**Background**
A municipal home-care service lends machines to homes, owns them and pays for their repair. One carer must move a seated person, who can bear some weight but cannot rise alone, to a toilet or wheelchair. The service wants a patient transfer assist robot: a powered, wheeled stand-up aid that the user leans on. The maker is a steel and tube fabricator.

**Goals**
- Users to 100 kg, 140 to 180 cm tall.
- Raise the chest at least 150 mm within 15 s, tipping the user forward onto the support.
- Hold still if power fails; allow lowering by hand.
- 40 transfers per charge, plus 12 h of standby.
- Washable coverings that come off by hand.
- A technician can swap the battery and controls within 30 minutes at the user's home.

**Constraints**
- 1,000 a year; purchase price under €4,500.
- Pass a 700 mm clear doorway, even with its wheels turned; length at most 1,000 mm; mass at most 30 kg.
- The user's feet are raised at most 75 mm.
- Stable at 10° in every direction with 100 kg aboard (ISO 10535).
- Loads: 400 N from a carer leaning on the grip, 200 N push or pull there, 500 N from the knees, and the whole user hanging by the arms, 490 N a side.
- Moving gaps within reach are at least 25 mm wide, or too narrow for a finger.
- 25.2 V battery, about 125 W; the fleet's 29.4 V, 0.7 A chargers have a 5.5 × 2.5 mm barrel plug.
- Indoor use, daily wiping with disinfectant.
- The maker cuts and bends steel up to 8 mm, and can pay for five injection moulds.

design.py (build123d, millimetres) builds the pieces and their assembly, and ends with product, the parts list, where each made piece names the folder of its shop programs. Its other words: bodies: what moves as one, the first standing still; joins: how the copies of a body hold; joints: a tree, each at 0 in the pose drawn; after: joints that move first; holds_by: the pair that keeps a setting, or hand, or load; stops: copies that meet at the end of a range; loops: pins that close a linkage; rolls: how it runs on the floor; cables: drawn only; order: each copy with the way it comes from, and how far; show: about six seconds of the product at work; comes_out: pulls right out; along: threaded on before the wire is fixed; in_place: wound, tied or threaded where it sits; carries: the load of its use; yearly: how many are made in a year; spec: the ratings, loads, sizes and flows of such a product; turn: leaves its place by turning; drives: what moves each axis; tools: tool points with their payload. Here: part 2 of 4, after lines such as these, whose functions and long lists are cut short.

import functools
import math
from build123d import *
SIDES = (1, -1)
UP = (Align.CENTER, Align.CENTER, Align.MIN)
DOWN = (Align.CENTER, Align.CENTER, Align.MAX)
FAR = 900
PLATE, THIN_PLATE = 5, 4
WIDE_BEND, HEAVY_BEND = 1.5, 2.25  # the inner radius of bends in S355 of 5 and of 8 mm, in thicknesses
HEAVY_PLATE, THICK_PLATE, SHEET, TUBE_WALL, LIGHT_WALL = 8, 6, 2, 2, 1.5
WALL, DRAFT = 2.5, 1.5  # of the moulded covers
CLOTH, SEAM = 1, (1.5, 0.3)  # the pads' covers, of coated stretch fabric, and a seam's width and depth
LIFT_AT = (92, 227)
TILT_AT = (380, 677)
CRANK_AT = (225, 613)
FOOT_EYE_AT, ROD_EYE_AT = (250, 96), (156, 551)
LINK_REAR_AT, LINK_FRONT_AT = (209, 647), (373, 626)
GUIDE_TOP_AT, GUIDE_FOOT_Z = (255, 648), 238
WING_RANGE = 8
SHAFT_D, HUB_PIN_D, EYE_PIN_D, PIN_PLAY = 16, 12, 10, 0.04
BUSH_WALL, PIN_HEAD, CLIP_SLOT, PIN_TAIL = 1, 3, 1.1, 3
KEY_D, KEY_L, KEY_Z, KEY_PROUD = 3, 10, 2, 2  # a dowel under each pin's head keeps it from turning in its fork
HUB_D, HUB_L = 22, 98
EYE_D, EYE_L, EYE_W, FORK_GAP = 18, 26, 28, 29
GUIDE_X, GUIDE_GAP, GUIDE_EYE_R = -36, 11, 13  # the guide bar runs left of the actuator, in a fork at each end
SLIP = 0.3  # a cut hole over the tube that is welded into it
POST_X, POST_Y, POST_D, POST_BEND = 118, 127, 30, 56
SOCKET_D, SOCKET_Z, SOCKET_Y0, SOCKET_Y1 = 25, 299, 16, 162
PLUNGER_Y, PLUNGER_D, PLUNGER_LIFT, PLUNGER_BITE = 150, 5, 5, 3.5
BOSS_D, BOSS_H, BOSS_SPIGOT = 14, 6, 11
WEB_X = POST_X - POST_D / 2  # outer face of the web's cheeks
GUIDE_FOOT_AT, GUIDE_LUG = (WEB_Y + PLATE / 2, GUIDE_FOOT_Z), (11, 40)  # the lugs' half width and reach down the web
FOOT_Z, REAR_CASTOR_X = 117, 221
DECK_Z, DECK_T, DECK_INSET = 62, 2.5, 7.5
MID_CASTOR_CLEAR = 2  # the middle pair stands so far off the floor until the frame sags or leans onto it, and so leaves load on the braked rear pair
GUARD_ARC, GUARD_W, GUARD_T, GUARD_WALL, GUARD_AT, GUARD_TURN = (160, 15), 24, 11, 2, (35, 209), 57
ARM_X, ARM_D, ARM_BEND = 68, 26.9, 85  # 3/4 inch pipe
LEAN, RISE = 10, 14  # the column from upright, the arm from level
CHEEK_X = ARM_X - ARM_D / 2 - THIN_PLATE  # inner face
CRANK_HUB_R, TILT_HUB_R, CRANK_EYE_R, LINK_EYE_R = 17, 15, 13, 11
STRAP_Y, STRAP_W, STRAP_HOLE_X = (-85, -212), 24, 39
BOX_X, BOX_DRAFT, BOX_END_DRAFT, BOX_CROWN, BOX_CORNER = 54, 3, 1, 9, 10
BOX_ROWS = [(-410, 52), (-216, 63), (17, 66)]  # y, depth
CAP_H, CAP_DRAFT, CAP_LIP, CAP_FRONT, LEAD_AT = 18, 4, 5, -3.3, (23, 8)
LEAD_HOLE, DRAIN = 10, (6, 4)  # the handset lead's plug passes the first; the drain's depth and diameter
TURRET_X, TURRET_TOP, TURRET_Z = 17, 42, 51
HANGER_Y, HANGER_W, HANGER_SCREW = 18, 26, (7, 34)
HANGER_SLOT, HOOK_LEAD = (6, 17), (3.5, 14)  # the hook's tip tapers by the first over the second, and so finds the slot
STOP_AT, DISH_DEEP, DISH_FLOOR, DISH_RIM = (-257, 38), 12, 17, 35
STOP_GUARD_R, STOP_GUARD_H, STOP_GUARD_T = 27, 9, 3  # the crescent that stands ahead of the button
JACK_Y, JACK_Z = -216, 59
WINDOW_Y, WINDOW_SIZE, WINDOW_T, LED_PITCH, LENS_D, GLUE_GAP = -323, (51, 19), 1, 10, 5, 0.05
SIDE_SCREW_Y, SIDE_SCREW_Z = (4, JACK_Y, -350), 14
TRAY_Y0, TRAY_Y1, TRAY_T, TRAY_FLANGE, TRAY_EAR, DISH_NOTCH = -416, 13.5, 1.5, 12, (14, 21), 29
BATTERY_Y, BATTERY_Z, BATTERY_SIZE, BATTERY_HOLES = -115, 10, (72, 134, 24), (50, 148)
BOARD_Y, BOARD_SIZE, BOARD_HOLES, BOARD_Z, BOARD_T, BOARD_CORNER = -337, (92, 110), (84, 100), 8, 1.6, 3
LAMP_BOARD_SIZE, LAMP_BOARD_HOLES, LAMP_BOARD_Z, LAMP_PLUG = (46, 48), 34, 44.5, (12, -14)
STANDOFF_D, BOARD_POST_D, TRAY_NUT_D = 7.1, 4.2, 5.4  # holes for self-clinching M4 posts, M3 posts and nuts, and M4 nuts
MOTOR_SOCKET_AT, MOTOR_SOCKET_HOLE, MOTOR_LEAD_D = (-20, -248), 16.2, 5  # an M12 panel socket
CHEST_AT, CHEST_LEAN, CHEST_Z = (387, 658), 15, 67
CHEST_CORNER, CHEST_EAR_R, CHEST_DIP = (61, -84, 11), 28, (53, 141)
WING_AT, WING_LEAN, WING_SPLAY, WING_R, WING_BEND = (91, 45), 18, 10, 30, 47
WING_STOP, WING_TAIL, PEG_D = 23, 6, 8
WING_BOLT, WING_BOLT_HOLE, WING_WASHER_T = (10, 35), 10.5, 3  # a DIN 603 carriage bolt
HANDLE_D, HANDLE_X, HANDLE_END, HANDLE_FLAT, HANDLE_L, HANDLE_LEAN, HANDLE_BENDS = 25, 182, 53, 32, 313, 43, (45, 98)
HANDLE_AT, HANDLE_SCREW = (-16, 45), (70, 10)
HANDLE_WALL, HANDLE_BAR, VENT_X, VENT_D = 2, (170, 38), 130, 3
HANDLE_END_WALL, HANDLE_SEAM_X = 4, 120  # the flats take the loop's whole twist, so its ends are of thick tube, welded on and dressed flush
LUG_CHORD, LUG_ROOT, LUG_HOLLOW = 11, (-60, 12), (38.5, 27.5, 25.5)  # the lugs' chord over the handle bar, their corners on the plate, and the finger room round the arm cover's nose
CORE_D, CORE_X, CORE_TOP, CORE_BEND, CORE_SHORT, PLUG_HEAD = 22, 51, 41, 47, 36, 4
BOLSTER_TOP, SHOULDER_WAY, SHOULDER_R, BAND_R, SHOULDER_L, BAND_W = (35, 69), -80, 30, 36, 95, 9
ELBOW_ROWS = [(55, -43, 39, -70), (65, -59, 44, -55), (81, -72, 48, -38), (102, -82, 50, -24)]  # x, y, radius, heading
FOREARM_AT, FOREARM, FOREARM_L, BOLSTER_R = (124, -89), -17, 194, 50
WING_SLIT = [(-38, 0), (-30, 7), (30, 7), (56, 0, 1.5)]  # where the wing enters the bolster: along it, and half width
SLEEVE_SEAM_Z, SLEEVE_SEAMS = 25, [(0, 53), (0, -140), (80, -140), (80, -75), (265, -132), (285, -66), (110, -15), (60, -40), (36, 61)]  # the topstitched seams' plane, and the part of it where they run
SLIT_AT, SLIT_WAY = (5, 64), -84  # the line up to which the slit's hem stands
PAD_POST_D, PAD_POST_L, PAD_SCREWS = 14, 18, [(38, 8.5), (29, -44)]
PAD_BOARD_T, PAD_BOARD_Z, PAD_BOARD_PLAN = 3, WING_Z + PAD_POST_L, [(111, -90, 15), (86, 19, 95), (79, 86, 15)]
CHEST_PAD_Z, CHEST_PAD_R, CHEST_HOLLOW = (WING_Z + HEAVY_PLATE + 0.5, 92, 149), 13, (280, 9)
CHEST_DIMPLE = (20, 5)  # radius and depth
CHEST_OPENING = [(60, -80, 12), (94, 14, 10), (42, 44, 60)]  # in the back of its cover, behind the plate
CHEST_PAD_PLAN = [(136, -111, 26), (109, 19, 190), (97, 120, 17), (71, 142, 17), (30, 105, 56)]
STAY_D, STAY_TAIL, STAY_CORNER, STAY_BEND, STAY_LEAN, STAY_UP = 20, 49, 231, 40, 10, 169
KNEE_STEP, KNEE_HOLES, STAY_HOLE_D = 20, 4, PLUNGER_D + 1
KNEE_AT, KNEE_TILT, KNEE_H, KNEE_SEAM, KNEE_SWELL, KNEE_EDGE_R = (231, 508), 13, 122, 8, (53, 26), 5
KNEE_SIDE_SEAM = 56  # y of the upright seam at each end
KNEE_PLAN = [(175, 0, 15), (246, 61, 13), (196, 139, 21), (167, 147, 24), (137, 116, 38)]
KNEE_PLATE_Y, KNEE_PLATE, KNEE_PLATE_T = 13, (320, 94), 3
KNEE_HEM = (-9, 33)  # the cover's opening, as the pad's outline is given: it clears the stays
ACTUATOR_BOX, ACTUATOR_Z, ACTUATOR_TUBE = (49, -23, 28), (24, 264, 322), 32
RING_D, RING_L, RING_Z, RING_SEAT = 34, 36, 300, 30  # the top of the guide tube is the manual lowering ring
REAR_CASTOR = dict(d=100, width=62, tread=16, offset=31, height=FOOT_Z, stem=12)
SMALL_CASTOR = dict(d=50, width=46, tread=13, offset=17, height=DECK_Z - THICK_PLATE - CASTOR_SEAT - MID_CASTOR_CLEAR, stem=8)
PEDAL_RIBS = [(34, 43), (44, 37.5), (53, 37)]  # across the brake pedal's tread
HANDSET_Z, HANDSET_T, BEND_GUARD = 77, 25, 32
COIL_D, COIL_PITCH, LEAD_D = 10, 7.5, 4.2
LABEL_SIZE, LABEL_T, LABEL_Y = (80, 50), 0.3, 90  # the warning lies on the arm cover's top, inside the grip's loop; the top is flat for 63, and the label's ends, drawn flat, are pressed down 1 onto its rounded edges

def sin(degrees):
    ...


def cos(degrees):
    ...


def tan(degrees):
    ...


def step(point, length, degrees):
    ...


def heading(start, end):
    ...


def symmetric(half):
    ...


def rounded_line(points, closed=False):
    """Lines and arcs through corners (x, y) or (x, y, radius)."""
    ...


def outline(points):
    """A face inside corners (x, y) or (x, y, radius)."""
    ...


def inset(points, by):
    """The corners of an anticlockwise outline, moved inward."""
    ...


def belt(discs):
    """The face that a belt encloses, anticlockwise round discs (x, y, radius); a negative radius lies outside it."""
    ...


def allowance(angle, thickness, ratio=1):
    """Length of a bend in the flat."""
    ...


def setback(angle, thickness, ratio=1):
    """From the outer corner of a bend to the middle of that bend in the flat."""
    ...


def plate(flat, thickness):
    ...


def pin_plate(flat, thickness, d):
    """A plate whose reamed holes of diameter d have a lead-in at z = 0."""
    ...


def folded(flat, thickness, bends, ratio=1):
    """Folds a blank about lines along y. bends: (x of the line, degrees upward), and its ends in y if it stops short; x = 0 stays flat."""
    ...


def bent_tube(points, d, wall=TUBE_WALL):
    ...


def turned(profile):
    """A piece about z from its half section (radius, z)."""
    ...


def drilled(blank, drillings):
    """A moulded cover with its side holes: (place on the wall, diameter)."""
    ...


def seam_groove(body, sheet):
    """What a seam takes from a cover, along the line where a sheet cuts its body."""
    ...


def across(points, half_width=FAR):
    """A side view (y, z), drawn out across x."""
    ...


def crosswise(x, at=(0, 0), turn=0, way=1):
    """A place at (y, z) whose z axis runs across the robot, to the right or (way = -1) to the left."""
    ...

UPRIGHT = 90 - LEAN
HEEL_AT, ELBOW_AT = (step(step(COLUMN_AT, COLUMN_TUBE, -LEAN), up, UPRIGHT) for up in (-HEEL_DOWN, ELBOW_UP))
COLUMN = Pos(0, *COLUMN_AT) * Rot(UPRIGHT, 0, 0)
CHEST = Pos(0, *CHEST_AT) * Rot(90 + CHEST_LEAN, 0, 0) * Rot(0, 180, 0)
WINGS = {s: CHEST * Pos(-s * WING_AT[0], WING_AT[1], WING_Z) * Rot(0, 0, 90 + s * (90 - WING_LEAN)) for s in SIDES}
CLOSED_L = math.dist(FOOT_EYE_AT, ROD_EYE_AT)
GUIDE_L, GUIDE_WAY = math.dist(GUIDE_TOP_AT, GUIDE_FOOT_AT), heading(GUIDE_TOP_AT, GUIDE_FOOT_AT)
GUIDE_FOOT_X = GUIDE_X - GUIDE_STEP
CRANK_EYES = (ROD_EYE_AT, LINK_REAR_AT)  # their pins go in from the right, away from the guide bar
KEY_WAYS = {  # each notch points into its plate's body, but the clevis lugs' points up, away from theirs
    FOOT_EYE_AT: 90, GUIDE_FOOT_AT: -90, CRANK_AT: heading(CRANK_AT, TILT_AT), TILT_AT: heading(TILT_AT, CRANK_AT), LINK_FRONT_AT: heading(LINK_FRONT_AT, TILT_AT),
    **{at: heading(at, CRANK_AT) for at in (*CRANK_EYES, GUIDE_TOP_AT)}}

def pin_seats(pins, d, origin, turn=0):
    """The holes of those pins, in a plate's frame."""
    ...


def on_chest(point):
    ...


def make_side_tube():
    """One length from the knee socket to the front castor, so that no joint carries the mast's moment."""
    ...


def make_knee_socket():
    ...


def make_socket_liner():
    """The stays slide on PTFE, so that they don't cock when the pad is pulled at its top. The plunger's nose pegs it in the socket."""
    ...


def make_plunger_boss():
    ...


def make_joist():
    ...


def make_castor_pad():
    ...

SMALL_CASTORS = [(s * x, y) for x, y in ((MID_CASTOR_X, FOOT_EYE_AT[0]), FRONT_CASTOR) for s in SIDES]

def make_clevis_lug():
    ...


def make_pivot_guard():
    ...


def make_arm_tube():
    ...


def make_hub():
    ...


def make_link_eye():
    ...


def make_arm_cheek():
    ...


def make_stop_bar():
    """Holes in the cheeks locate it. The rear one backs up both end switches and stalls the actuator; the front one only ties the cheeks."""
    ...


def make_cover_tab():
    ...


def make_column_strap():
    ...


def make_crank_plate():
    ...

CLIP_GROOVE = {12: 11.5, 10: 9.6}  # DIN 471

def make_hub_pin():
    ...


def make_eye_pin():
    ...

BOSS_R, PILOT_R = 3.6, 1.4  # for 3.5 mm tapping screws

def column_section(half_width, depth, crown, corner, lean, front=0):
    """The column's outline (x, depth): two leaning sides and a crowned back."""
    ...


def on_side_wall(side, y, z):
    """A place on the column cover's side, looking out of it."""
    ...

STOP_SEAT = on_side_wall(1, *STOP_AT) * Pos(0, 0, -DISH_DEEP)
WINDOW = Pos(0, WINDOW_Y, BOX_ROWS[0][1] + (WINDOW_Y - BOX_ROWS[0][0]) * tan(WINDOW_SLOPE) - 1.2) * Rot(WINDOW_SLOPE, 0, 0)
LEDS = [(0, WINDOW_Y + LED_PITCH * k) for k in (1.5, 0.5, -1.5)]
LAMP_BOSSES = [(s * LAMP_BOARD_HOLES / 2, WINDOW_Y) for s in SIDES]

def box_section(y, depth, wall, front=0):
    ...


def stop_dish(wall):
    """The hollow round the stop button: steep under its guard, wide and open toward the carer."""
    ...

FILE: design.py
def stop_guard():
    """A crescent that rises from the side wall, highest ahead of the button."""
    r, start = STOP_GUARD_R + STOP_GUARD_T, 4
    with BuildPart() as guard:
        with Locations((0, 0, DISH_DEEP - 1)):
            Cone(r, r - 0.2, STOP_GUARD_H + 2, align=UP)
        split(bisect_by=Plane(origin=(start, 0, DISH_DEEP), z_dir=(-STOP_GUARD_H, 0, r - start)), keep=Keep.BOTTOM)
    return guard.part.moved(STOP_SEAT)


CAP = Pos(0, BOX_ROWS[0][0], 0) * Rot(90 - BOX_END_DRAFT, 0, 0)


@functools.cache
def column_body(wall):
    """The column cover's outside, or with a wall its room; the lower end is open."""
    (y0, z0), middle, (y1, z1) = BOX_ROWS
    with BuildPart() as body:
        loft([box_section(y, z, wall) for y, z in ((y0 - 1, z0), middle, (y1 + 10, z1))], ruled=True)
        split(bisect_by=Plane(origin=(0, y1 - wall, 0), z_dir=(0, cos(DRAFT), sin(DRAFT))), keep=Keep.BOTTOM)
        with BuildSketch():  # the turret that carries the handset's hanger
            with Locations((0, TURRET_TOP - wall)):
                RectangleRounded(2 * (TURRET_X - wall), 70, 6 - wall, align=(Align.CENTER, Align.MAX))
        extrude(amount=TURRET_Z - wall, taper=DRAFT)
        if not wall:
            add(stop_guard())
        add(stop_dish(wall), mode=Mode.SUBTRACT)
        with Locations((0, JACK_Y, JACK_Z - wall)):
            Cone(7.5 + wall, 8 + wall, 12, align=UP, mode=Mode.SUBTRACT)
        with BuildSketch(Plane(WINDOW).offset(-0.8 * wall)):
            SlotOverall(*[size + 0.6 + wall for size in WINDOW_SIZE], rotation=90)
        extrude(amount=5, taper=-8, mode=Mode.SUBTRACT)
        if not wall:
            split(bisect_by=Plane(CAP), keep=Keep.BOTTOM)
    return body.part


def window_flat():
    with BuildSketch() as flat:
        SlotOverall(*WINDOW_SIZE, rotation=90)
        with Locations([(x, y - WINDOW_Y) for x, y in LEDS]):
            Circle(LENS_D / 2, mode=Mode.SUBTRACT)
    return flat.sketch


def make_indicator_window():
    return plate(window_flat(), WINDOW_T)


HANGER_SCREWS = [(s * HANGER_SCREW[0], HANGER_SCREW[1]) for s in SIDES]


def column_cover_as_moulded():
    with BuildPart() as cover:
        add(column_body(0))
        add(column_body(WALL), mode=Mode.SUBTRACT)
        with Locations([(*at, LAMP_BOARD_Z) for at in LAMP_BOSSES]):
            Cone(3, 3.25, 10, align=UP)
            Cone(1.2, 1.1, 8.6, align=UP, mode=Mode.SUBTRACT)
        with Locations([(*at, TURRET_Z) for at in HANGER_SCREWS]):
            Cone(BOSS_R - 0.2, BOSS_R, 9, align=DOWN)
            Cone(PILOT_R, PILOT_R - 0.1, 9, align=DOWN, mode=Mode.SUBTRACT)
        with Locations([(*at, LAMP_BOARD_Z) for at in LEDS]):
            Cone(2.6, 2.4, 20, align=UP, mode=Mode.SUBTRACT)
        with Locations((0, JACK_Y, JACK_Z)):
            Cylinder(6.1, 4 * WALL, mode=Mode.SUBTRACT)  # 5.5 x 2.5 barrel socket, M12
    return cover.part


SIDE_SCREWS = [on_side_wall(s, y, SIDE_SCREW_Z) for s in SIDES for y in SIDE_SCREW_Y]
COLUMN_DRILLINGS = [(STOP_SEAT, 16.25), *[(place, 3.4) for place in SIDE_SCREWS]]  # a 16 mm panel switch, and M3


def make_column_cover():
    return drilled(column_cover_as_moulded(), COLUMN_DRILLINGS)


def cap_body(wall):
    """The bottom cap about the cover's lower end: z points down the column."""
    with BuildPart() as body:
        extrude(column_section(BOX_X - wall, BOX_ROWS[0][1] - wall, BOX_CROWN, BOX_CORNER - wall, BOX_DRAFT, CAP_FRONT + wall), amount=CAP_H - wall, dir=(0, 0, 1), taper=CAP_DRAFT)
        fillet(body.faces().sort_by(Axis.Z)[-1].edges(), 4.5 - wall)
    return body.part


LEAD_SEAT = Pos(BOX_X, 0, 0) * Rot(0, 0, BOX_DRAFT) * Rot(0, 90 - CAP_DRAFT, 0) * Pos(-LEAD_AT[1], LEAD_AT[0], 0)
CAP_DRILLINGS = [(LEAD_SEAT, LEAD_HOLE)]


def column_cap_as_moulded():
    ribs = [(s * (BOX_X - WALL - 3.3 - z * tan(BOX_DRAFT)), z) for s in SIDES for z in (TRAY_FLANGE + 2, 36)]
    with BuildPart() as cap:
        add(cap_body(0))
        add(cap_body(WALL), mode=Mode.SUBTRACT)
        with BuildSketch():  # ribs
            with Locations(ribs):
                Rectangle(7.4, 1.2)
            with Locations([(s * 25, TRAY_T + 0.5) for s in SIDES]):  # the tray's end sits between these and the front wall
                Rectangle(1.2, 10, align=(Align.CENTER, Align.MIN))
        extrude(amount=CAP_H - 2.2, taper=-0.6)
        with BuildSketch():  # tongues that find the cover's walls
            with Locations(ribs):
                Rectangle(6.2, 1.2)
        extrude(amount=-CAP_LIP, taper=0.6)
        with Locations((0, DRAIN[0], CAP_H)):  # at the floor's lowest edge
            Cylinder(DRAIN[1] / 2, WALL + 1, align=DOWN, mode=Mode.SUBTRACT)
    return cap.part


def make_column_cap():
    return drilled(column_cap_as_moulded(), CAP_DRILLINGS)


TRAY_ANGLE = 90 + BOX_DRAFT
TRAY_X = BOX_X - WALL / cos(BOX_DRAFT) - 0.1  # outer corner of the flanges
TRAY_LINE, FLANGE_Y0 = TRAY_X - setback(TRAY_ANGLE, TRAY_T), BOX_ROWS[0][0] + 1
TRAY_BENDS = [(-TRAY_LINE, TRAY_ANGLE, FLANGE_Y0, TRAY_Y1), (TRAY_LINE, TRAY_ANGLE, FLANGE_Y0, STOP_AT[0] - DISH_NOTCH), (TRAY_LINE, TRAY_ANGLE, STOP_AT[0] + DISH_NOTCH, TRAY_Y1)]
COVER_NUTS = [place * Pos(0, 0, (TRAY_X - BOX_X) * cos(BOX_DRAFT) - TRAY_T) * Rot(180, 0, 0) for place in SIDE_SCREWS]
TRAY_SCREWS = [(s * STRAP_HOLE_X, y) for s in SIDES for y in STRAP_Y]
BATTERY_POSTS = [(s * BATTERY_HOLES[0] / 2, BATTERY_Y + t * BATTERY_HOLES[1] / 2) for s in SIDES for t in SIDES]
BOARD_POSTS = [(s * BOARD_HOLES[0] / 2, BOARD_Y + t * BOARD_HOLES[1] / 2) for s in SIDES for t in SIDES]


def tray_flat():
    """The box's front wall. Its flanges lap the cover's sides; tongues close the turret and the flange's gap at the stop button's dish."""
    def panel(x0, x1, y0, y1):
        return outline([(x0, y0), (x1, y0), (x1, y1), (x0, y1)])

    corner = TRAY_LINE - setback(TRAY_ANGLE, TRAY_T)  # the flanges are measured from here
    floor, tongue = TRAY_LINE - allowance(TRAY_ANGLE, TRAY_T) / 2 - TRAY_T / 2, DISH_NOTCH - TRAY_T
    with BuildSketch() as flat:
        add(outline(symmetric([(floor, TRAY_Y0, 3), (floor, TRAY_Y1)])))
        add(outline(symmetric([(TURRET_X - WALL - 0.3, 0), (TURRET_X - WALL - 0.3, TURRET_TOP - WALL - 0.5, 4)])))
        add(panel(0, TRAY_X - 0.1, STOP_AT[0] - tongue, STOP_AT[0] + tongue))
        add([panel(0, math.copysign(corner + TRAY_FLANGE, x), y0, y1) for x, _, y0, y1 in TRAY_BENDS])
        with Locations([(0, y) for y in SIDE_SCREW_Y]):
            RectangleRounded(2 * (corner + TRAY_EAR[1]), TRAY_EAR[0], 3)
        ears = [(s * (corner + SIDE_SCREW_Z / cos(BOX_DRAFT) - (BOX_X - TRAY_X) * sin(BOX_DRAFT)), y) for s in SIDES for y in SIDE_SCREW_Y]
        for places, d in ((TRAY_SCREWS, TRAY_NUT_D), (BATTERY_POSTS, STANDOFF_D), (BOARD_POSTS + ears, BOARD_POST_D), ([MOTOR_SOCKET_AT], MOTOR_SOCKET_HOLE)):
            with Locations(places):
                Circle(d / 2, mode=Mode.SUBTRACT)
    return flat.sketch


def make_tray():
    return folded(tray_flat(), TRAY_T, TRAY_BENDS)


HANGER_BEND = HANGER_Y + setback(90, SHEET) - HANGER_SCREW[1]


def hanger_flat():
    """x runs up from the screws; the shelf with the slot for the handset's hook lies beyond the bend."""
    def shelf(z):
        return HANGER_BEND + setback(90, SHEET) + TURRET_Z - z

    with BuildSketch() as flat:
        add(outline([(7, -HANGER_W / 2, 4), (7, HANGER_W / 2, 4), (shelf(HANDSET_Z - 0.5), HANGER_W / 2, 3), (shelf(HANDSET_Z - 0.5), -HANGER_W / 2, 3)]))
        with GridLocations(0, 2 * HANGER_SCREW[0], 1, 2):
            Circle(2, mode=Mode.SUBTRACT)
        with Locations((shelf(HANDSET_Z - 7.5), 0)):
            RectangleRounded(*HANGER_SLOT, 1, mode=Mode.SUBTRACT)
    return flat.sketch


def make_handset_hanger():
    return folded(hanger_flat(), SHEET, [(HANGER_BEND, 90)])


def circuit_board(size, holes):
    with BuildPart() as board:
        with BuildSketch():
            RectangleRounded(*size, BOARD_CORNER)
            with Locations(holes):
                Circle(1.6, mode=Mode.SUBTRACT)
        extrude(amount=BOARD_T)
    return board.part


def make_control_board():
    return circuit_board(BOARD_SIZE, [(x, y - BOARD_Y) for x, y in BOARD_POSTS])


def make_indicator_board():
    return circuit_board(LAMP_BOARD_SIZE, [(x, 0) for x, _ in LAMP_BOSSES])


# ---- Chest support

PAD_POSTS = [(s * x, y) for s in SIDES for x, y in PAD_SCREWS]
WING_PINS = [(s * x, y) for s in SIDES for x, y in [step(WING_AT, WING_STOP, 180 + WING_LEAN - WING_RANGE / 2)]]


def chest_plate_flat():
    right = [CHEST_CORNER, (*WING_AT, CHEST_EAR_R)]
    with BuildSketch() as flat:
        add(belt([*right, (0, sum(CHEST_DIP), -CHEST_DIP[1]), *symmetric(right)[2:]]))
        with Locations([(s * WING_AT[0], WING_AT[1]) for s in SIDES]):
            Circle(WING_BOLT_HOLE / 2, mode=Mode.SUBTRACT)
        with Locations(WING_PINS):
            Circle((PEG_D + SLIP) / 2, mode=Mode.SUBTRACT)
        with Locations(PAD_POSTS):
            Circle(3.3, mode=Mode.SUBTRACT)
        with Locations((0, -77)):  # strap slots
            SlotOverall(49, 9, mode=Mode.SUBTRACT)
        with Locations([(s * 43, 26) for s in SIDES]):
            SlotOverall(34, 9, mode=Mode.SUBTRACT)
    return flat.sketch


def make_chest_plate():
    return plate(chest_plate_flat(), HEAVY_PLATE)  # thick enough for the whole user to hang on the bolsters


HANDLE_BAR_Z = HANDLE_AT[1] + HANDLE_END_WALL


def chest_lug_flat():
    """x points to the user and y up the chest plate. The link pushes on its horn; its top edge dips 25 under the arm cover's nose at full tilt."""
    hub, link, (x, y, room) = on_chest(TILT_AT), on_chest(LINK_FRONT_AT), LUG_HOLLOW
    with BuildSketch() as flat:
        add(belt([(CHEST_Z, LUG_ROOT[1], 0), (x, y, -room), (*hub, TILT_HUB_R), (*link, LINK_EYE_R), (CHEST_Z, LUG_ROOT[0], 0)]))
        with Locations(hub):
            Circle((HUB_D + SLIP) / 2, mode=Mode.SUBTRACT)
        add(pin_seats([LINK_FRONT_AT], EYE_PIN_D, CHEST_AT, CHEST_LEAN), mode=Mode.SUBTRACT)
        with Locations((HANDLE_BAR_Z + HEAVY_PLATE / 2, HANDLE_AT[0] - LUG_CHORD)):
            Rectangle(HEAVY_PLATE + SLIP, HANDLE_BAR[1] + SLIP, mode=Mode.SUBTRACT)
    return flat.sketch


def make_chest_lug():
    return pin_plate(chest_lug_flat(), PLATE, EYE_PIN_D)


HANDLE_SCREWS = [(s * HANDLE_SCREW[0], t * HANDLE_SCREW[1]) for s in SIDES for t in SIDES]


def handle_bar_flat():
    """It is pushed through the lugs' slots and raised, so that its notches take their top chords."""
    with BuildSketch() as flat:
        RectangleRounded(*HANDLE_BAR, 4)
        with Locations([(s * (FORK_GAP + PLATE) / 2, HANDLE_BAR[1] / 2) for s in SIDES]):
            Rectangle(PLATE + SLIP, 2 * LUG_CHORD, mode=Mode.SUBTRACT)
        with Locations(HANDLE_SCREWS):
            Circle(3, mode=Mode.SUBTRACT)  # tapped M6
    return flat.sketch


def make_handle_bar():
    return plate(handle_bar_flat(), HEAVY_PLATE)


HANDLE_PATH = symmetric([(HANDLE_SEAM_X, 0), (HANDLE_X, 0, HANDLE_BENDS[0]), (HANDLE_X, HANDLE_L, HANDLE_BENDS[1])])
HANDLE_TWIST = HANDLE_LEAN - CHEST_LEAN  # of the flat ends against the loop
HANDLE_NECK = HANDLE_END + HANDLE_FLAT + 1.2 * HANDLE_D  # the tube is round again from here
FLAT_W = math.pi * (HANDLE_D - HANDLE_END_WALL) / 2 + HANDLE_END_WALL


def make_handle():
    with BuildPart() as handle:
        add(bent_tube(HANDLE_PATH, HANDLE_D, HANDLE_WALL))
        with Locations([(s * VENT_X, 0) for s in SIDES]):  # vents for welding, and drains for the wash before coating
            Cylinder(VENT_D / 2, HANDLE_D, rotation=(90, 0, 0), align=UP, mode=Mode.SUBTRACT)
    return handle.part


def make_handle_end():
    """Pressed flat hot, so that its folds don't crack. Its holes are drilled in a jig once both ends are on the loop."""
    def section(x, pressed, wall=0):
        """The tube's outside or bore at x: round, or pressed shut."""
        half, high = FLAT_W / 2 - wall, HANDLE_END_WALL - 0.95 * wall
        flat = [(half, 0), (half - high, high), (0, high), (high - half, high)]
        p = [*flat, *[(-u, -v) for u, v in flat]] if pressed else [step((0, 0), HANDLE_D / 2 - wall, a) for a in range(0, 360, 45)]
        edges = [Edge.make_line(p[k - 1], p[k + 1]) if pressed and k % 4 else Edge.make_three_point_arc(p[k - 1], p[k], p[k + 1]) for k in (0, 2, 4, 6)]
        return Plane.YZ.offset(x) * Face(Wire(edges))

    stations = [(HANDLE_END + HANDLE_FLAT, True), (HANDLE_NECK, False), (HANDLE_SEAM_X, False)]
    with BuildPart() as end:
        loft([section(*at) for at in [(HANDLE_END, True), *stations]], ruled=True)
        loft([section(*at, HANDLE_END_WALL) for at in stations], ruled=True, mode=Mode.SUBTRACT)
        with Locations(HANDLE_SCREWS[:2]):
            Cylinder(3.3, HANDLE_D, mode=Mode.SUBTRACT)
    return end.part


WING_ANGLE = 90 - WING_SPLAY
WING_ROOT = (HEAVY_BEND + 0.5) * HEAVY_PLATE * tan(WING_ANGLE / 2)  # from the corner of the wing's middle plane to its bend
WING_ARC = allowance(WING_ANGLE, HEAVY_PLATE, HEAVY_BEND)
WING_BENDS = [(WING_BEND - WING_ROOT + WING_ARC / 2, WING_ANGLE)]


def wing_flat():
    end = WING_BENDS[0][0] + WING_ARC / 2 + CORE_X - CORE_D / 2 - WING_ROOT
    with BuildSketch() as flat:
        with Locations((-WING_TAIL, 0)):
            Circle(WING_R)
            Rectangle(end + WING_TAIL, 2 * WING_R, align=(Align.MIN, Align.CENTER))
        RectangleRounded(WING_BOLT_HOLE, WING_BOLT_HOLE, 0.5, mode=Mode.SUBTRACT)  # holds the bolt's square neck
        sweep_angle = WING_RANGE / 2 - math.degrees(0.2 / WING_STOP)
        SlotArc(Edge.make_circle(WING_STOP, Plane.XY, 180 - sweep_angle, 180 + sweep_angle), PEG_D + 0.4, mode=Mode.SUBTRACT)
    return flat.sketch


def make_wing():
    return folded(wing_flat(), HEAVY_PLATE, WING_BENDS, HEAVY_BEND)


WING_PEG_L = 2 * HEAVY_PLATE - 1


def make_wing_peg():
    with BuildPart() as peg:  # plug-welded from the plate's back and dressed flush
        Cylinder(PEG_D / 2, WING_PEG_L, align=UP)
    return peg.part


CORE_PATH = [(CORE_X, CORE_TOP), (*step(FOREARM_AT, (CORE_X - FOREARM_AT[0]) / cos(FOREARM), FOREARM), CORE_BEND), step(FOREARM_AT, FOREARM_L - CORE_SHORT, FOREARM)]


def make_bolster_core():
    return bent_tube(CORE_PATH, CORE_D)


def along(at, way):
    """A plane across the bolster."""
    return Plane(origin=at, x_dir=step((0, 0), 1, way + 90), z_dir=step((0, 0), 1, way))


@functools.cache
def bolster_body(wall):
    """The bolster's outside, or with a wall its foam."""
    neck, seam, band, r = SHOULDER_L + BAND_W, FOREARM_L - 31, BAND_R - wall, BOLSTER_R - wall
    shoulder = [(0, wall), (SHOULDER_R - wall, wall, 5 - wall), (band - 0.7, SHOULDER_L - 1), (band + 0.3, SHOULDER_L + 1), (band + 0.6, neck - 2), (band, neck), (0, neck)]
    forearm = [(0, 0), (r, 0), (r, seam - 2), (r - 0.6, seam), (r, seam + 2), (r, FOREARM_L - wall, 27 - wall), (0, FOREARM_L - wall)]
    with BuildPart() as body:
        add(turned(shoulder).moved(Location(along(BOLSTER_TOP, SHOULDER_WAY))))
        for x, y, radius, way in [(*step(BOLSTER_TOP, neck, SHOULDER_WAY), BAND_R, SHOULDER_WAY), *ELBOW_ROWS, (*FOREARM_AT, BOLSTER_R, FOREARM)]:
            with BuildSketch(along((x, y), way)):
                Circle(radius - wall)
        loft()
        add(turned(forearm).moved(Location(along(FOREARM_AT, FOREARM))))
    return body.part


CORE_ENDS = [Location(along(CORE_PATH[0], 90)), Location(along(CORE_PATH[-1], FOREARM))]


def wing_slit(hem=0):
    """The slit, or with a hem the outside of the cloth that is turned out round it."""
    with BuildPart() as slit:
        with BuildSketch(Plane.YZ.offset(-20)):
            add(outline([*WING_SLIT, *[(y, -z) for y, z in WING_SLIT[-2:0:-1]]]))
            if hem:
                offset(amount=hem)
        extrude(amount=20 + CORE_X)
    return slit.part


@functools.cache
def make_bolster_right_half():
    """The two halves are moulded by themselves, and glued round the welded and coated core."""
    path = [step(CORE_PATH[0], PLUG_HEAD, 90), CORE_PATH[1], step(CORE_PATH[-1], PLUG_HEAD, FOREARM)]
    with BuildPart() as foam:
        add(bolster_body(CLOTH))
        with BuildSketch(along(path[0], -90)):
            Circle(CORE_D / 2)
        sweep(path=rounded_line(path), mode=Mode.SUBTRACT)
        add(wing_slit(), mode=Mode.SUBTRACT)
        split(bisect_by=Plane.XY)
    return foam.part


def make_bolster_left_half():
    return mirror(make_bolster_right_half(), Plane.XY)

@functools.cache
def make_sleeve_right_half():
    """The sleeve's two panels are sewn together lengthwise; at the wing the seam is left open, and closes with hook and loop."""
    with BuildPart() as panel:  # the seam runs on across both ends
        add([bolster_body(0), wing_slit(CLOTH)])
        add([bolster_body(CLOTH), wing_slit()], mode=Mode.SUBTRACT)
        add(seam_groove(bolster_body, Plane.XY.offset(SLEEVE_SEAM_Z) * outline(SLEEVE_SEAMS)), mode=Mode.SUBTRACT)
        split(bisect_by=Plane(origin=SLIT_AT, z_dir=step((0, 0), 1, SLIT_WAY + 90)))
        split(bisect_by=Plane.XY)
    return panel.part


def make_sleeve_left_half():
    return mirror(make_sleeve_right_half(), Plane.XY)


def pad_board_flat():
    with BuildSketch() as flat:
        add(outline(symmetric(PAD_BOARD_PLAN)))
        with Locations(PAD_POSTS):
            Circle((PAD_POST_D + SLIP) / 2, mode=Mode.SUBTRACT)
        with Locations([(0, y) for y in (-62, -14, 48)] + [(s * x, y) for s in SIDES for x, y in ((49, 55), (72, -22), (72, -64))]):  # the foam keys through these
            Circle(16, mode=Mode.SUBTRACT)
    return flat.sketch


def make_pad_board():
    return plate(pad_board_flat(), PAD_BOARD_T)


def make_pad_post():
    return ring(6, PAD_POST_D, PAD_POST_L)  # tapped M6


@functools.cache
def chest_pad_body(wall):
    """The chest pad's outside, or with a wall its foam."""
    (back, seam, front), (hollow_r, hollow) = CHEST_PAD_Z, CHEST_HOLLOW
    plan = inset(symmetric(CHEST_PAD_PLAN), wall)
    with BuildPart() as pad:
        extrude(Plane.XY.offset(seam) * outline(plan), amount=front - wall - seam, taper=2)
        fillet(pad.faces().sort_by(Axis.Z)[-1].edges(), CHEST_PAD_R - wall)
        extrude(Plane.XY.offset(seam) * outline(plan), amount=back + wall - seam, taper=4)
        fillet(pad.faces().sort_by(Axis.Z)[0].edges(), 8 - wall)
        with Locations((0, 0, front + hollow_r - hollow)):
            Cylinder(hollow_r + wall, 400, rotation=(90, 0, 0), mode=Mode.SUBTRACT)
        with Locations([(s * WING_AT[0], WING_AT[1], back + CHEST_DIMPLE[1] - CHEST_DIMPLE[0]) for s in SIDES]):  # over the bolts' heads
            Sphere(CHEST_DIMPLE[0] + wall, mode=Mode.SUBTRACT)
    return pad.part


def chest_pad_insert():
    """The pad board with its four posts."""
    with BuildPart() as insert:
        extrude(Plane.XY.offset(PAD_BOARD_Z) * pad_board_flat(), amount=-PAD_BOARD_T)
        with Locations([(*at, PAD_BOARD_Z) for at in PAD_POSTS]):
            Cylinder((PAD_POST_D + SLIP) / 2, PAD_POST_L, align=DOWN)
    return insert.part


def make_chest_pad():
    with BuildPart() as pad:
        add(chest_pad_body(CLOTH))
        add(chest_pad_insert(), mode=Mode.SUBTRACT)
    return pad.part


def make_chest_cover():
    """It is pulled over the pad, and held by the elastic hem of its opening."""
    with BuildPart() as cover:
        add(chest_pad_body(0))
        add(chest_pad_body(CLOTH), mode=Mode.SUBTRACT)
        extrude(Plane.XY.offset(CHEST_PAD_Z[0]) * outline(symmetric(CHEST_OPENING)), amount=2 * CLOTH, both=True, mode=Mode.SUBTRACT)
        with BuildSketch(Plane.XY.offset(CHEST_PAD_Z[1])):  # the seam round its back panel
            Rectangle(FAR, FAR)
            add(outline(inset(symmetric(CHEST_PAD_PLAN), SEAM[1])), mode=Mode.SUBTRACT)
        extrude(amount=SEAM[0] / 2, both=True, mode=Mode.SUBTRACT)
    return cover.part


# ---- Knee support

STAY_PATH = [(STAY_TAIL - STAY_CORNER, 0), (0, 0, STAY_BEND), step((0, 0), STAY_UP, 90 - STAY_LEAN)]
STAY_HOLES = [PLUNGER_Y + KNEE_STEP * (1 - k) - STAY_CORNER for k in range(KNEE_HOLES)]


def make_knee_stay():
    with BuildPart() as stay:
        add(bent_tube(STAY_PATH, STAY_D))
        with Locations([(x, 0) for x in STAY_HOLES]):
            Cylinder(STAY_HOLE_D / 2, STAY_D, rotation=(-90, 0, 0), align=UP, mode=Mode.SUBTRACT)
    return stay.part


KNEE_PLATE_ON_PAD = Pos(0, KNEE_PLATE_Y, -KNEE_H) * Rot(90 + DRAFT, 0, 0)


def knee_plate_flat():
    width, height = KNEE_PLATE
    with BuildSketch() as flat:
        with Locations((0, 8)):
            RectangleRounded(width, height, 12, align=(Align.CENTER, Align.MIN))
        with Locations([(s * POST_X, 0) for s in SIDES]):
            RectangleRounded(STAY_D, 2 * 79, 3, mode=Mode.SUBTRACT)  # the stays pass through, and are welded on both sides
        with Locations((0, 8 + height / 2)):
            with GridLocations(64, 0, 3, 1):
                Circle(24, mode=Mode.SUBTRACT)
    return flat.sketch


def make_knee_plate():
    return plate(knee_plate_flat(), KNEE_PLATE_T)


def knee_section(z, out, swell):
    """The knee pad's outline at z. Its back swells over the two stays."""
    spread = KNEE_SWELL[0]
    edges = rounded_line(inset(symmetric(KNEE_PLAN), -out), closed=True).edges()
    back = edges.sort_by(Axis.Y)[0]
    ends = sorted(Vector(v).X for v in back.vertices())
    wave = [(ends[0], -out), (-POST_X, -out - swell), (spread - POST_X, -out), (POST_X - spread, -out), (POST_X, -out - swell), (ends[1], -out)]
    curves = [Edge.make_bezier(a, ((a[0] + b[0]) / 2, a[1]), ((a[0] + b[0]) / 2, b[1]), b) for a, b in zip(wave, wave[1:])]
    return Plane.XY.offset(z) * Face(Wire([*[e for e in edges if not e.is_same(back)], *curves]))


@functools.cache
def knee_pad_body(wall):
    """The knee pad's outside, or with a wall its foam."""
    seam = -KNEE_SEAM - 0.4 * wall
    with BuildPart() as pad:
        loft([knee_section(wall - KNEE_H, 2.5 - wall, KNEE_SWELL[1]), knee_section(seam - 2, -wall, 0), knee_section(seam, -2 - wall, 0)], ruled=True)
        fillet(pad.faces().sort_by(Axis.Z)[0].edges(), KNEE_EDGE_R - wall)
        extrude(Plane.XY.offset(seam) * outline(inset(symmetric(KNEE_PLAN), 2 + wall)), amount=-wall - seam, taper=3)  # the top panel, inside its seam
        fillet(pad.faces().sort_by(Axis.Z)[-1].edges(), KNEE_SEAM - 1 - wall)
    return pad.part


def make_knee_cover():
    """It is pulled over the pad, and held by the elastic hem below."""
    near, low, high = KNEE_PLAN[0][0], KNEE_EDGE_R + 1 - KNEE_H, -KNEE_SEAM - 3
    with BuildPart() as cover:
        add(knee_pad_body(0))
        add(knee_pad_body(CLOTH), mode=Mode.SUBTRACT)
        extrude(knee_section(-KNEE_H, *KNEE_HEM), amount=2 * CLOTH, both=True, mode=Mode.SUBTRACT)
        for s in SIDES:
            add(seam_groove(knee_pad_body, Plane.XZ.offset(-KNEE_SIDE_SEAM) * outline([(s * near, low), (s * FAR, low), (s * FAR, high), (s * near, high)])), mode=Mode.SUBTRACT)
    return cover.part


def make_knee_pad():
    with BuildPart() as pad:
        add(knee_pad_body(CLOTH))
        with BuildSketch(Plane.XY.offset(-KNEE_H)):  # pocket for the knee plate
            with Locations((0, KNEE_PLATE_Y)):
                RectangleRounded(KNEE_PLATE[0] + 6, 10, 3, align=(Align.CENTER, Align.MAX))
        extrude(amount=8 + KNEE_PLATE[1], taper=DRAFT, mode=Mode.SUBTRACT)
        for s in SIDES:
            with Locations(Pos(s * POST_X, 0, 0)):  # and for the stays
                add(across([(-24, -KNEE_H - 1), (32, -KNEE_H - 1), (30, -39), (8, -39)], STAY_D / 2 + 1), mode=Mode.SUBTRACT)
    return pad.part


# ---- Bought units

ROD_FOOT, GLAND_Z = 140, 42
WHEEL_DISC = 0.89  # of the tyre's diameter


def make_actuator_housing():
    (width, back, front), (low, high, mouth) = ACTUATOR_BOX, ACTUATOR_Z
    with BuildPart() as housing:
        with BuildSketch(Plane.XY.offset(low)):
            with Locations((0, (back + front) / 2)):
                RectangleRounded(width, front - back, 5)
        extrude(amount=high - low)
        fillet(housing.edges().group_by(Axis.Z)[-1], 3)
        with Locations((0, back, high - 80)):
            Box(width - 14, 1, 112, mode=Mode.SUBTRACT)  # recess for the rating plate
        with Locations([crosswise(s * width / 2, (y, z)) for s in SIDES for y in (back + 8, front - 8) for z in (low + 14, high - 118, high - 21)]):
            Cylinder(2.5, 4, mode=Mode.SUBTRACT)  # its own screws
        with Locations((0, 0, high)):
            Cylinder(ACTUATOR_TUBE / 2, mouth - high, align=UP)
            Cone(ACTUATOR_TUBE / 2 + 4, ACTUATOR_TUBE / 2, 6, align=UP)
        add(across([(-14, low), (-14, -14, 13.9), (14, -14, 13.9), (14, low)], EYE_W / 2))
        Cylinder(EYE_PIN_D / 2 + 0.1, width, rotation=(0, 90, 0), mode=Mode.SUBTRACT)
        with Locations((0, 0, ROD_FOOT)):
            Cylinder(EYE_W / 2 + 0.1, mouth, align=UP, mode=Mode.SUBTRACT)
        add(Pos(0, 0, RING_Z - RING_L / 2 - 0.1) * ring(RING_SEAT, RING_D, RING_L + 0.2), mode=Mode.SUBTRACT)  # the lowering ring's groove
        with Locations((0, back, GLAND_Z)):
            Cylinder(6, 6, rotation=(90, 0, 0), align=UP)
    return housing.part


def make_actuator_rod():
    with BuildPart() as rod:
        with Locations((0, 0, ROD_FOOT)):
            Cylinder(EYE_W / 2, CLOSED_L + 12 - ROD_FOOT, align=UP)
        fillet(rod.edges().sort_by(Axis.Z)[-1], 6)
        with Locations((0, 0, CLOSED_L)):
            Cylinder(EYE_PIN_D / 2 + 0.1, 2 * EYE_W, rotation=(0, 90, 0), mode=Mode.SUBTRACT)
    return rod.part


def make_lowering_ring():
    """Turned by hand, it turns the nut and so runs the rod down without power. It stays on the housing, in the open at every height."""
    with BuildPart() as grip:
        Cylinder(RING_D / 2, RING_L)
        chamfer(grip.edges().filter_by(GeomType.CIRCLE), 1)
        Hole(RING_SEAT / 2 + 0.05)
        with PolarLocations(RING_D / 2 + 1.2, 20):  # flutes
            Cylinder(2, RING_L, mode=Mode.SUBTRACT)
    return grip.part


# Castors: the stem's collar seats at z = 0, and the wheels trail toward +y
def axle_of(castor):
    return (castor["offset"], castor["d"] / 2 - castor["height"])


def castor_stem(castor, length):
    stem, d = castor["stem"], castor["d"]
    return turned([(0, length), (stem / 2 - 1, length), (stem / 2, length - 1), (stem / 2, 0), (1.3 * stem, 0), (1.3 * stem, -3), (stem / 2, -3), (stem / 2, -0.4 * d), (0, -0.4 * d)])


def castor_body(castor):
    d, stem, gap = castor["d"], castor["stem"], castor["width"] - 2 * castor["tread"]
    with BuildPart() as body:
        with Locations((0, 0, -3)):
            Cylinder(1.4 * stem, 0.45 * d, align=DOWN)
        with Locations([crosswise(s * gap / 2 - s * 0.5, axle_of(castor), way=s) for s in SIDES]):
            Cylinder(d / 2 + 1, d, align=UP, mode=Mode.SUBTRACT)
        with Locations(crosswise(0, axle_of(castor))):
            Cylinder(d / 2 - 1, gap - 1)
            Cylinder(0.04 * d + 0.05, d, mode=Mode.SUBTRACT)
        Cylinder(stem / 2 + 0.05, 0.4 * d + 0.2, align=DOWN, mode=Mode.SUBTRACT)
    return body.part


def castor_tyre(castor):
    r, tread = castor["d"] / 2, castor["tread"]
    return turned([(WHEEL_DISC * r, 0), (r, 0, 0.15 * tread), (r, tread - 1, 0.09 * r), (WHEEL_DISC * r, tread - 1)])


def castor_wheels(castor):
    """Both wheels on their axle."""
    r, outer, inner = castor["d"] / 2, castor["width"] / 2 + 1, castor["width"] / 2 - castor["tread"]
    half = [(0.08 * r, inner), (WHEEL_DISC * r, inner), (WHEEL_DISC * r, outer, 1.5), (0, outer)]
    return turned([*half, *[(radius, -z, *rest) for radius, z, *rest in reversed(half)]])


def make_brake_pedal():
    """About the wheels' axle."""
    r = REAR_CASTOR["d"] / 2
    with BuildPart() as pedal:
        add(across([step((0, 0), r + 2, 60), step((0, 0), r + 5, 60), (44, 37, 10), (r + 30, 37), (r + 30, 33), (50, 31), step((0, 0), r + 3, 34), step((0, 0), r + 3, 47)]))
        with BuildSketch():
            add(outline(symmetric([(26, 0), (26, r + 14, 14), (10, r + 27, 14)])))
        extrude(amount=r, mode=Mode.INTERSECT)
        with BuildSketch(Plane.YZ):
            add(outline([step((0, 0), r - 1, 56), step((0, 0), r + 4, 56), step((0, 0), r + 4, 36), step((0, 0), r - 1, 36)]))
            Circle(r - 1, mode=Mode.SUBTRACT)
        extrude(amount=12, both=True)
        with Locations([crosswise(0, at) for at in PEDAL_RIBS]):
            Cylinder(1.2, 44)
    return pedal.part


def nut_cap(height):
    return turned([(10.4, 0), (13, 0), (12.5, height, 4), (0, height), (0, height - 2), (10.4, height - 2, 1.5)])


def tube_plug(d, wall=TUBE_WALL):
    """Its three ribs fold back in the bore."""
    r = d / 2 - wall
    ribs = [point for z in (-4, -7.5, -11) for point in ((r - 1.2, z + 0.7), (r + 0.2, z + 0.7), (r + 0.2, z), (r - 1.2, z))]
    return turned([(0, PLUG_HEAD), (d / 2, PLUG_HEAD, 1.5), (d / 2, 0), (r - 1.2, 0), *ribs, (r - 1.2, -13), (r - 2.4, -13), (r - 2.4, PLUG_HEAD - 1.5), (0, PLUG_HEAD - 1.5)])


PLUNGER_TIP = SOCKET_D / 2 + BOSS_H - STAY_D / 2 + PLUNGER_BITE


def make_plunger_body():
    return turned([(PLUNGER_D / 2 + 0.03, -8), (4, -8), (4, 0), (5.5, 0), (5.5, 9), (4.5, 10), (PLUNGER_D / 2 + 0.03, 10)])


def make_plunger_pin():
    with BuildPart() as pin:
        add(turned([(0, -PLUNGER_TIP), (PLUNGER_D / 2 - 0.5, -PLUNGER_TIP), (PLUNGER_D / 2, 0.5 - PLUNGER_TIP), (PLUNGER_D / 2, 10), (4.5, 10), (4.5, 20, 2), (0, 20)]))
        with Locations(Pos(0, 0, 16) * Rot(0, 38, 0) * Pos(11, 0, 0)):
            Torus(11, 1)  # pull ring
    return pin.part


# The handset hangs in the column's frame. Rows: y, half width, thickness
HANDSET_ROWS = [(-137, 9, 15), (-122, 12, 21), (-99, 16, 25), (-61, 22, 25), (-24, 25, 25), (5, 24, 25), (21, 22, 25), (28, 17, 19)]
HANDSET_FACE = [(8, -100, 4), (17, -58, 190), (20, -24, 190), (17, 18, 6)]
KEYPAD = [(14, -58, 4), (17, -24, 190), (15, 12, 4)]
HANDSET = COLUMN * Pos(0, 0, HANDSET_Z)


def handset_hook():
    top, tip, half, (lead, taper) = HANGER_Y + SHEET, -18, 8, HOOK_LEAD
    with BuildPart() as hook:
        add(across([(top, 4), (top, -5), (tip + taper, -5), (tip, -5 - lead), (tip, -10), (top + 6, -10, 4), (top + 6, 4)], half))
        extrude(outline(symmetric([(half - lead, tip), (half, tip + taper), (half, top + 6)])), amount=HANDSET_T, both=True, mode=Mode.INTERSECT)
    return hook.part


def make_handset_body():
    with BuildPart() as body:
        for y, half, face in HANDSET_ROWS:
            with BuildSketch(Plane.XZ.offset(-y)):
                RectangleRounded(2 * half, face, 7, align=(Align.CENTER, Align.MIN))
        loft()
        with BuildSketch(Plane.XY.offset(HANDSET_T - 1.5)):
            add(outline(symmetric(HANDSET_FACE)))
        extrude(amount=10, mode=Mode.SUBTRACT)
        add(handset_hook())
        with Locations(Pos(0, HANDSET_ROWS[0][0], 8) * Rot(90, 0, 0)):  # ribbed bend guard
            Cone(6.5, 3, BEND_GUARD, align=UP)
        for k in range(7):
            with Locations(Pos(0, HANDSET_ROWS[0][0] - 2 - 4 * k, 8) * Rot(90, 0, 0)):
                Cylinder(7.5 - k / 2, 2, align=UP)
    return body.part


def make_handset_face():
    with BuildPart() as face:
        extrude(outline(symmetric(HANDSET_FACE)), amount=2)
        extrude(Plane.XY.offset(1.5) * outline(symmetric(KEYPAD)), amount=1, mode=Mode.SUBTRACT)
    return face.part


def make_handset_keypad():
    with BuildPart() as keypad:
        extrude(outline(symmetric(KEYPAD)), amount=0.8)
        with Locations((0, KEYPAD[1][1], 0.5)):
            Box(40, 1, 1, align=UP, mode=Mode.SUBTRACT)
        with Locations([(0, KEYPAD[1][1] + s * 9) for s in SIDES]):  # up and down
            Cone(6, 4.5, 1.8, align=UP)
    return keypad.part


# The middle line of the coiled lead, from the handset down, round under the column, up to its tie and back to the bottom cap
COIL_WAY = [(0, -32, 302), (0, -40, 250), (2, -44, 205), (13, -46, 179), (30, -42, 157), (49, -33, 149), (68, -19, 153), (80, 1, 171), (83, 21, 199), (85, 34, 248), (87, 43, 303), (89, 52, 319), (89, 60, 305), (86, 58, 263), (82, 53, 212), (78, 38, 169), (70, 11, 162)]


def make_coiled_lead():
    start, end = Plane(HANDSET * Pos(0, HANDSET_ROWS[0][0] - BEND_GUARD, 8)), Plane(COLUMN * CAP * LEAD_SEAT * Pos(0, 0, 6))
    middle = Edge.make_spline([Vector(p) for p in COIL_WAY])
    count, out = 2 * round(middle.length / COIL_PITCH), Vector(1, 0, 0)
    stations = [(start.origin, -start.y_dir), (middle @ 0 + Vector(0, 3, 18), middle % 0)]
    for k in range(count + 1):  # one at each half turn
        along = middle % (k / count)
        out = (along * out.dot(along) - out).normalized()
        stations.append((middle @ (k / count) + out * COIL_D / 2, (along.cross(out) * math.pi * COIL_D + along * COIL_PITCH).normalized()))
    stations.append((end.origin, -end.z_dir))
    arcs = []
    for (a, leaving), (b, arriving) in zip(stations, stations[1:]):  # two tangent arcs from each to the next
        lead_on, spread = (b - a).dot(leaving + arriving), 2 - 2 * leaving.dot(arriving)
        reach = (math.sqrt(lead_on**2 + spread * (b - a).length ** 2) - lead_on) / spread
        between = (a + b + (leaving - arriving) * reach) / 2
        arcs += [Edge.make_tangent_arc(a, leaving, between), Edge.make_tangent_arc(b, -arriving, between).reversed()]
    with BuildPart() as lead:
        with BuildSketch(Plane(origin=start.origin, z_dir=-start.y_dir)):
            Circle(LEAD_D / 2)
        sweep(path=Wire(arcs))
    return lead.part


def make_lead_tie():
    discs = [(0, 0, ARM_D / 2), (18.5, -21, 8.5), (21, 1, 8)]
    with BuildPart() as tie:
        extrude(belt([(x, y, r + 1.3) for x, y, r in discs]), amount=1.8, both=True)
        extrude(belt([(x, y, r + 0.02) for x, y, r in discs]), amount=1.8, both=True, mode=Mode.SUBTRACT)
    return tie.part


def make_lead_bush():
    r = LEAD_HOLE / 2
    return turned([(0, -8), (r - 0.5, -8), (r + 0.5, -WALL - 0.05), (r, -WALL - 0.05), (r, 0), (r + 1.5, 0), (r, 6), (0, 6)])


def make_lamp_lens():
    r = LENS_D / 2 - GLUE_GAP
    return turned([(0, 0), (r, 0), (r, WINDOW_T), (r + 0.6, WINDOW_T), (r + 0.3, WINDOW_T + 0.5), (0, WINDOW_T + 0.5)])


def make_stop_body():
    """16 mm panel switch: the collar seats at z = 0."""
    return turned([(0, -9.5), (8, -9.5), (8, 0), (14, 0), (14, 11), (6.1, 11), (6.1, 3), (0, 3)])


def make_stop_head():
    return turned([(0, 7), (6, 7), (6, 15), (14, 15), (15, 17), (15, 27, 3), (0, 28)])


def make_stop_contacts():
    with BuildPart() as contacts:
        with BuildSketch(Plane.XY.offset(-9.5)):
            RectangleRounded(20, 20, 2)
        extrude(amount=-6)
        with Locations((0, 0, -15.5)):
            Box(17.3, 17.8, 12.5, align=DOWN)
        with Locations([(0, s * 6.5, -28) for s in SIDES]):  # solder tabs
            Box(2.8, 0.5, 6, align=DOWN)
    return contacts.part


def make_charging_socket():
    return turned([(0, -18), (3, -18), (3, -14), (6, -14), (6, 0), (6.9, 0), (6.9, 2), (3.15, 2), (3.15, -8), (1.2, -8), (1.2, 0), (0, 0)])


def make_battery():
    width, length, height = BATTERY_SIZE
    with BuildPart() as battery:
        Box(width, length, height, align=UP)
        fillet(battery.edges().group_by(Axis.Z)[-1] + battery.edges().filter_by(Axis.Z), 5)
        with BuildSketch():
            RectangleRounded(BATTERY_HOLES[0] + 12, BATTERY_HOLES[1] + 12, 4)
            with GridLocations(*BATTERY_HOLES, 2, 2):
                Circle(2.25, mode=Mode.SUBTRACT)
        extrude(amount=3)
    return battery.part


def make_warning_label():
    with BuildPart() as label:
        with BuildSketch():
            RectangleRounded(*LABEL_SIZE, 4)
        extrude(amount=LABEL_T)
    return label.part


# M12 connectors: the socket's flange seats at z = 0, and the plug's ring screws into it; their contacts are left out
SOCKET_FACE, SOCKET_DEEP, SOCKET_TAIL, PLUG_TURN, PLUG_ARM = 4, 8.5, 15, 21.5, 29


def make_motor_socket():
    floor = SOCKET_FACE - SOCKET_DEEP - 0.5
    return turned([(0, -SOCKET_TAIL), (8, -SOCKET_TAIL), (8, 0), (10, 0), (10, SOCKET_FACE), (6, SOCKET_FACE), (6, floor), (0, floor)])


def make_motor_plug():
    with BuildPart() as plug:
        add(turned([(0, SOCKET_FACE - SOCKET_DEEP), (6, SOCKET_FACE - SOCKET_DEEP), (6, SOCKET_FACE), (10, SOCKET_FACE), (10, 9.5), (9.5, 9.5), (9.5, PLUG_TURN + 9.5, 5), (0, PLUG_TURN + 9.5)]))
        with Locations((0, 0, PLUG_TURN)):
            Cylinder(8.7, PLUG_ARM, rotation=(90, 0, 0), align=UP)
    return plug.part


# ---- Standard parts

def ring(bore, outer, length):
    return turned([(bore / 2, 0), (outer / 2, 0), (outer / 2, length), (bore / 2, length)])


def bush(bore, length):
    r, low = bore / 2 + BUSH_WALL, BUSH_WALL - length
    return turned([(bore / 2, low), (r - 0.2, low), (r, low + 0.6), (r, 0), (r + 3, 0), (r + 3, BUSH_WALL), (bore / 2, BUSH_WALL, 0.9)])


def dowel(d, length):
    """ISO 2338"""
    with BuildPart() as pin:
        Cylinder(d / 2, length, align=UP)
        chamfer(pin.edges().filter_by(GeomType.CIRCLE), 0.1 * d)
    return pin.part


def circlip(d):
    inner = CLIP_GROOVE[d] / 2
    with BuildPart() as clip:
        with BuildSketch():
            with Locations((0, 0.4)):
                Circle(inner + 1.4)
            with Locations((0, -inner - 0.8)):
                RectangleRounded(9.5, 4.4, 1)
            Circle(inner, mode=Mode.SUBTRACT)
            Rectangle(2.6, d, align=(Align.CENTER, Align.MAX), mode=Mode.SUBTRACT)
            with Locations([(s * 3, -inner - 1.2) for s in SIDES]):
                Circle(0.75, mode=Mode.SUBTRACT)
        extrude(amount=1)
    return clip.part


def hex_nut(d, flats, height, collar=0):
    with BuildPart() as nut:
        with BuildSketch():
            RegularPolygon(flats / 2, 6, major_radius=False)
        extrude(amount=height)
        if collar:  # holds the nylon ring
            Cone(0.5 * flats, 0.42 * flats, height + collar, align=UP)
        Hole(d / 2)
    return nut.part


def button_screw(d, length):
    """ISO 7380"""
    head, height, key = {3: (5.7, 1.65, 2), 4: (7.6, 2.2, 2.5), 5: (9.5, 2.75, 3), 6: (10.5, 3.3, 4)}[d]
    with BuildPart() as screw:
        add(turned([(0, -length), (0.4 * d, -length), (d / 2, 0.1 * d - length), (d / 2, 0), (head / 2, 0), (head / 2, 0.2 * height), (0.4 * head, 0.7 * height), (0.26 * head, height), (0, height)]))
        with BuildSketch(Plane.XY.offset(height)):
            RegularPolygon(key / 2, 6, major_radius=False)
        extrude(amount=-0.6 * height, mode=Mode.SUBTRACT)
    return screw.part


def pan_screw(d, length, pointed=True):
    head, height, tip = 1.88 * d, 0.8 * d, 0.8 * d if pointed else 0.1 * d
    with BuildPart() as screw:
        add(turned([(0, -length), (0.1 * d if pointed else 0.4 * d, -length), (d / 2, tip - length), (d / 2, 0), (head / 2, 0), (head / 2, height, 0.5 * height), (0, height)]))
        with Locations((0, 0, height)):
            Box(0.9 * d, 0.2 * d, height, mode=Mode.SUBTRACT)
            Box(0.2 * d, 0.9 * d, height, mode=Mode.SUBTRACT)
    return screw.part


def clinch_nut(d, shank, body, height):
    return turned([(d / 2, -0.9), (shank / 2, -0.9), (shank / 2, 0), (body / 2, 0), (body / 2, height), (d / 2, height)])


def carriage_bolt(d, length):
    """DIN 603"""
    head, height, neck = 2.4 * d, 0.5 * d, 0.6 * d
    dome = (head**2 / 4 + height**2) / (2 * height)
    with BuildPart() as bolt:
        with Locations((0, 0, height - dome)):
            Sphere(dome)
        split(bisect_by=Plane.XY)
        Box(d + 0.1, d + 0.1, neck, align=DOWN)
        Cylinder(d / 2, length, align=DOWN)
        chamfer(bolt.edges().sort_by(Axis.Z)[0], 0.1 * d)
    return bolt.part


# ---- Places

FLIP = Rot(180, 0, 0)
FORWARD = Rot(-90, 0, 0) * Rot(0, 0, 180)
REAR_CASTORS = [Pos(s * REAR_CASTOR_X, 0, FOOT_Z) * Rot(0, 0, 180) for s in SIDES]
SMALL_CASTOR_PLACES = [Pos(*at, SMALL_CASTOR["height"] + clear) for at, clear in zip(SMALL_CASTORS, (MID_CASTOR_CLEAR, MID_CASTOR_CLEAR, 0, 0))]
CASTOR_PADS = [Pos(*at, DECK_Z - THICK_PLATE) * Rot(0, 0, turn) for at, turn in zip(SMALL_CASTORS, (0, 180, 90, 90))]
WING_BACKS = [WINGS[s] * Pos(0, 0, -HEAVY_PLATE) * FLIP for s in SIDES]
HANDLE = CHEST * Pos(0, *HANDLE_AT) * Rot(-HANDLE_TWIST, 0, 0)
MOTOR_SOCKET = COLUMN * Pos(*MOTOR_SOCKET_AT, 0) * Rot(0, 180, 0)
PLUNGERS = [Pos(s * POST_X, PLUNGER_Y, SOCKET_Z + SOCKET_D / 2 + BOSS_H) * Rot(0, 0, 60) for s in SIDES]
FORK = (FORK_GAP / 2, -FORK_GAP / 2 - PLATE)
GUIDE_FORK, GUIDE_FOOT_FORK = ((x + GUIDE_GAP / 2, x - GUIDE_GAP / 2 - THIN_PLATE) for x in (GUIDE_X, GUIDE_FOOT_X))
GUIDE_BAR = crosswise(GUIDE_X - HEAVY_PLATE / 2, GUIDE_TOP_AT, GUIDE_WAY)
EYES = (FOOT_EYE_AT, *CRANK_EYES, LINK_FRONT_AT)
HUBS = (CRANK_AT, TILT_AT)
HUB_PINS = [crosswise(-CHEEK_X - THIN_PLATE, at, KEY_WAYS[at]) for at in HUBS]
EYE_PINS = [crosswise(-FORK[1], at, KEY_WAYS[at], -1) if at in CRANK_EYES else crosswise(FORK[1], at, KEY_WAYS[at]) for at in EYES]
GUIDE_PINS = [crosswise(GUIDE_FOOT_FORK[0] + THIN_PLATE, GUIDE_FOOT_AT, KEY_WAYS[GUIDE_FOOT_AT], -1), crosswise(GUIDE_FORK[1], GUIDE_TOP_AT, KEY_WAYS[GUIDE_TOP_AT])]
PIN_KEYS = [place * Pos(d / 2 + KEY_PROUD - KEY_L, 0, KEY_Z) * Rot(0, 90, 0) for d, places in ((HUB_PIN_D, HUB_PINS), (EYE_PIN_D, EYE_PINS + GUIDE_PINS)) for place in places]
GUARDS = [crosswise(s * WEB_X, GUARD_AT, GUARD_TURN + 90 + s * 90, -s) for s in SIDES]
NUTS = [*[place * Pos(0, 0, PLATE) for place in REAR_CASTORS], *[crosswise(s * (WEB_X + PLATE + 3), LIFT_AT, way=s) for s in SIDES]]
HEEL_HALF = (heading(LIFT_AT, HEEL_AT) - UPRIGHT) / 2
HEEL_APEX = step(HEEL_AT, ARM_BEND / cos(HEEL_HALF) - ARM_BEND, HEEL_HALF - LEAN)


def tyres(castor, places):
    return [place * crosswise(s * (castor["width"] / 2 - castor["tread"]), axle_of(castor), way=s) for place in places for s in SIDES]


if __name__ == "__main__":
    side_tube, knee_socket, plunger_boss, castor_pad = make_side_tube(), make_knee_socket(), make_plunger_boss(), make_castor_pad()
    clevis_lug, pivot_guard, arm_tube, socket_liner, arm_cheek = make_clevis_lug(), make_pivot_guard(), make_arm_tube(), make_socket_liner(), make_arm_cheek()
    stop_bar, cover_tab, column_strap, hub, crank_plate = make_stop_bar(), make_cover_tab(), make_column_strap(), make_hub(), make_crank_plate()
    link_eye, hub_pin, eye_pin, chest_lug, wing = make_link_eye(), make_hub_pin(), make_eye_pin(), make_chest_lug(), make_wing()
    pad_post, bolster_core, lamp_lens, knee_stay, joist = make_pad_post(), make_bolster_core(), make_lamp_lens(), make_knee_stay(), make_joist()
    right_foam, left_foam, right_panel, left_panel = make_bolster_right_half(), make_bolster_left_half(), make_sleeve_right_half(), make_sleeve_left_half()
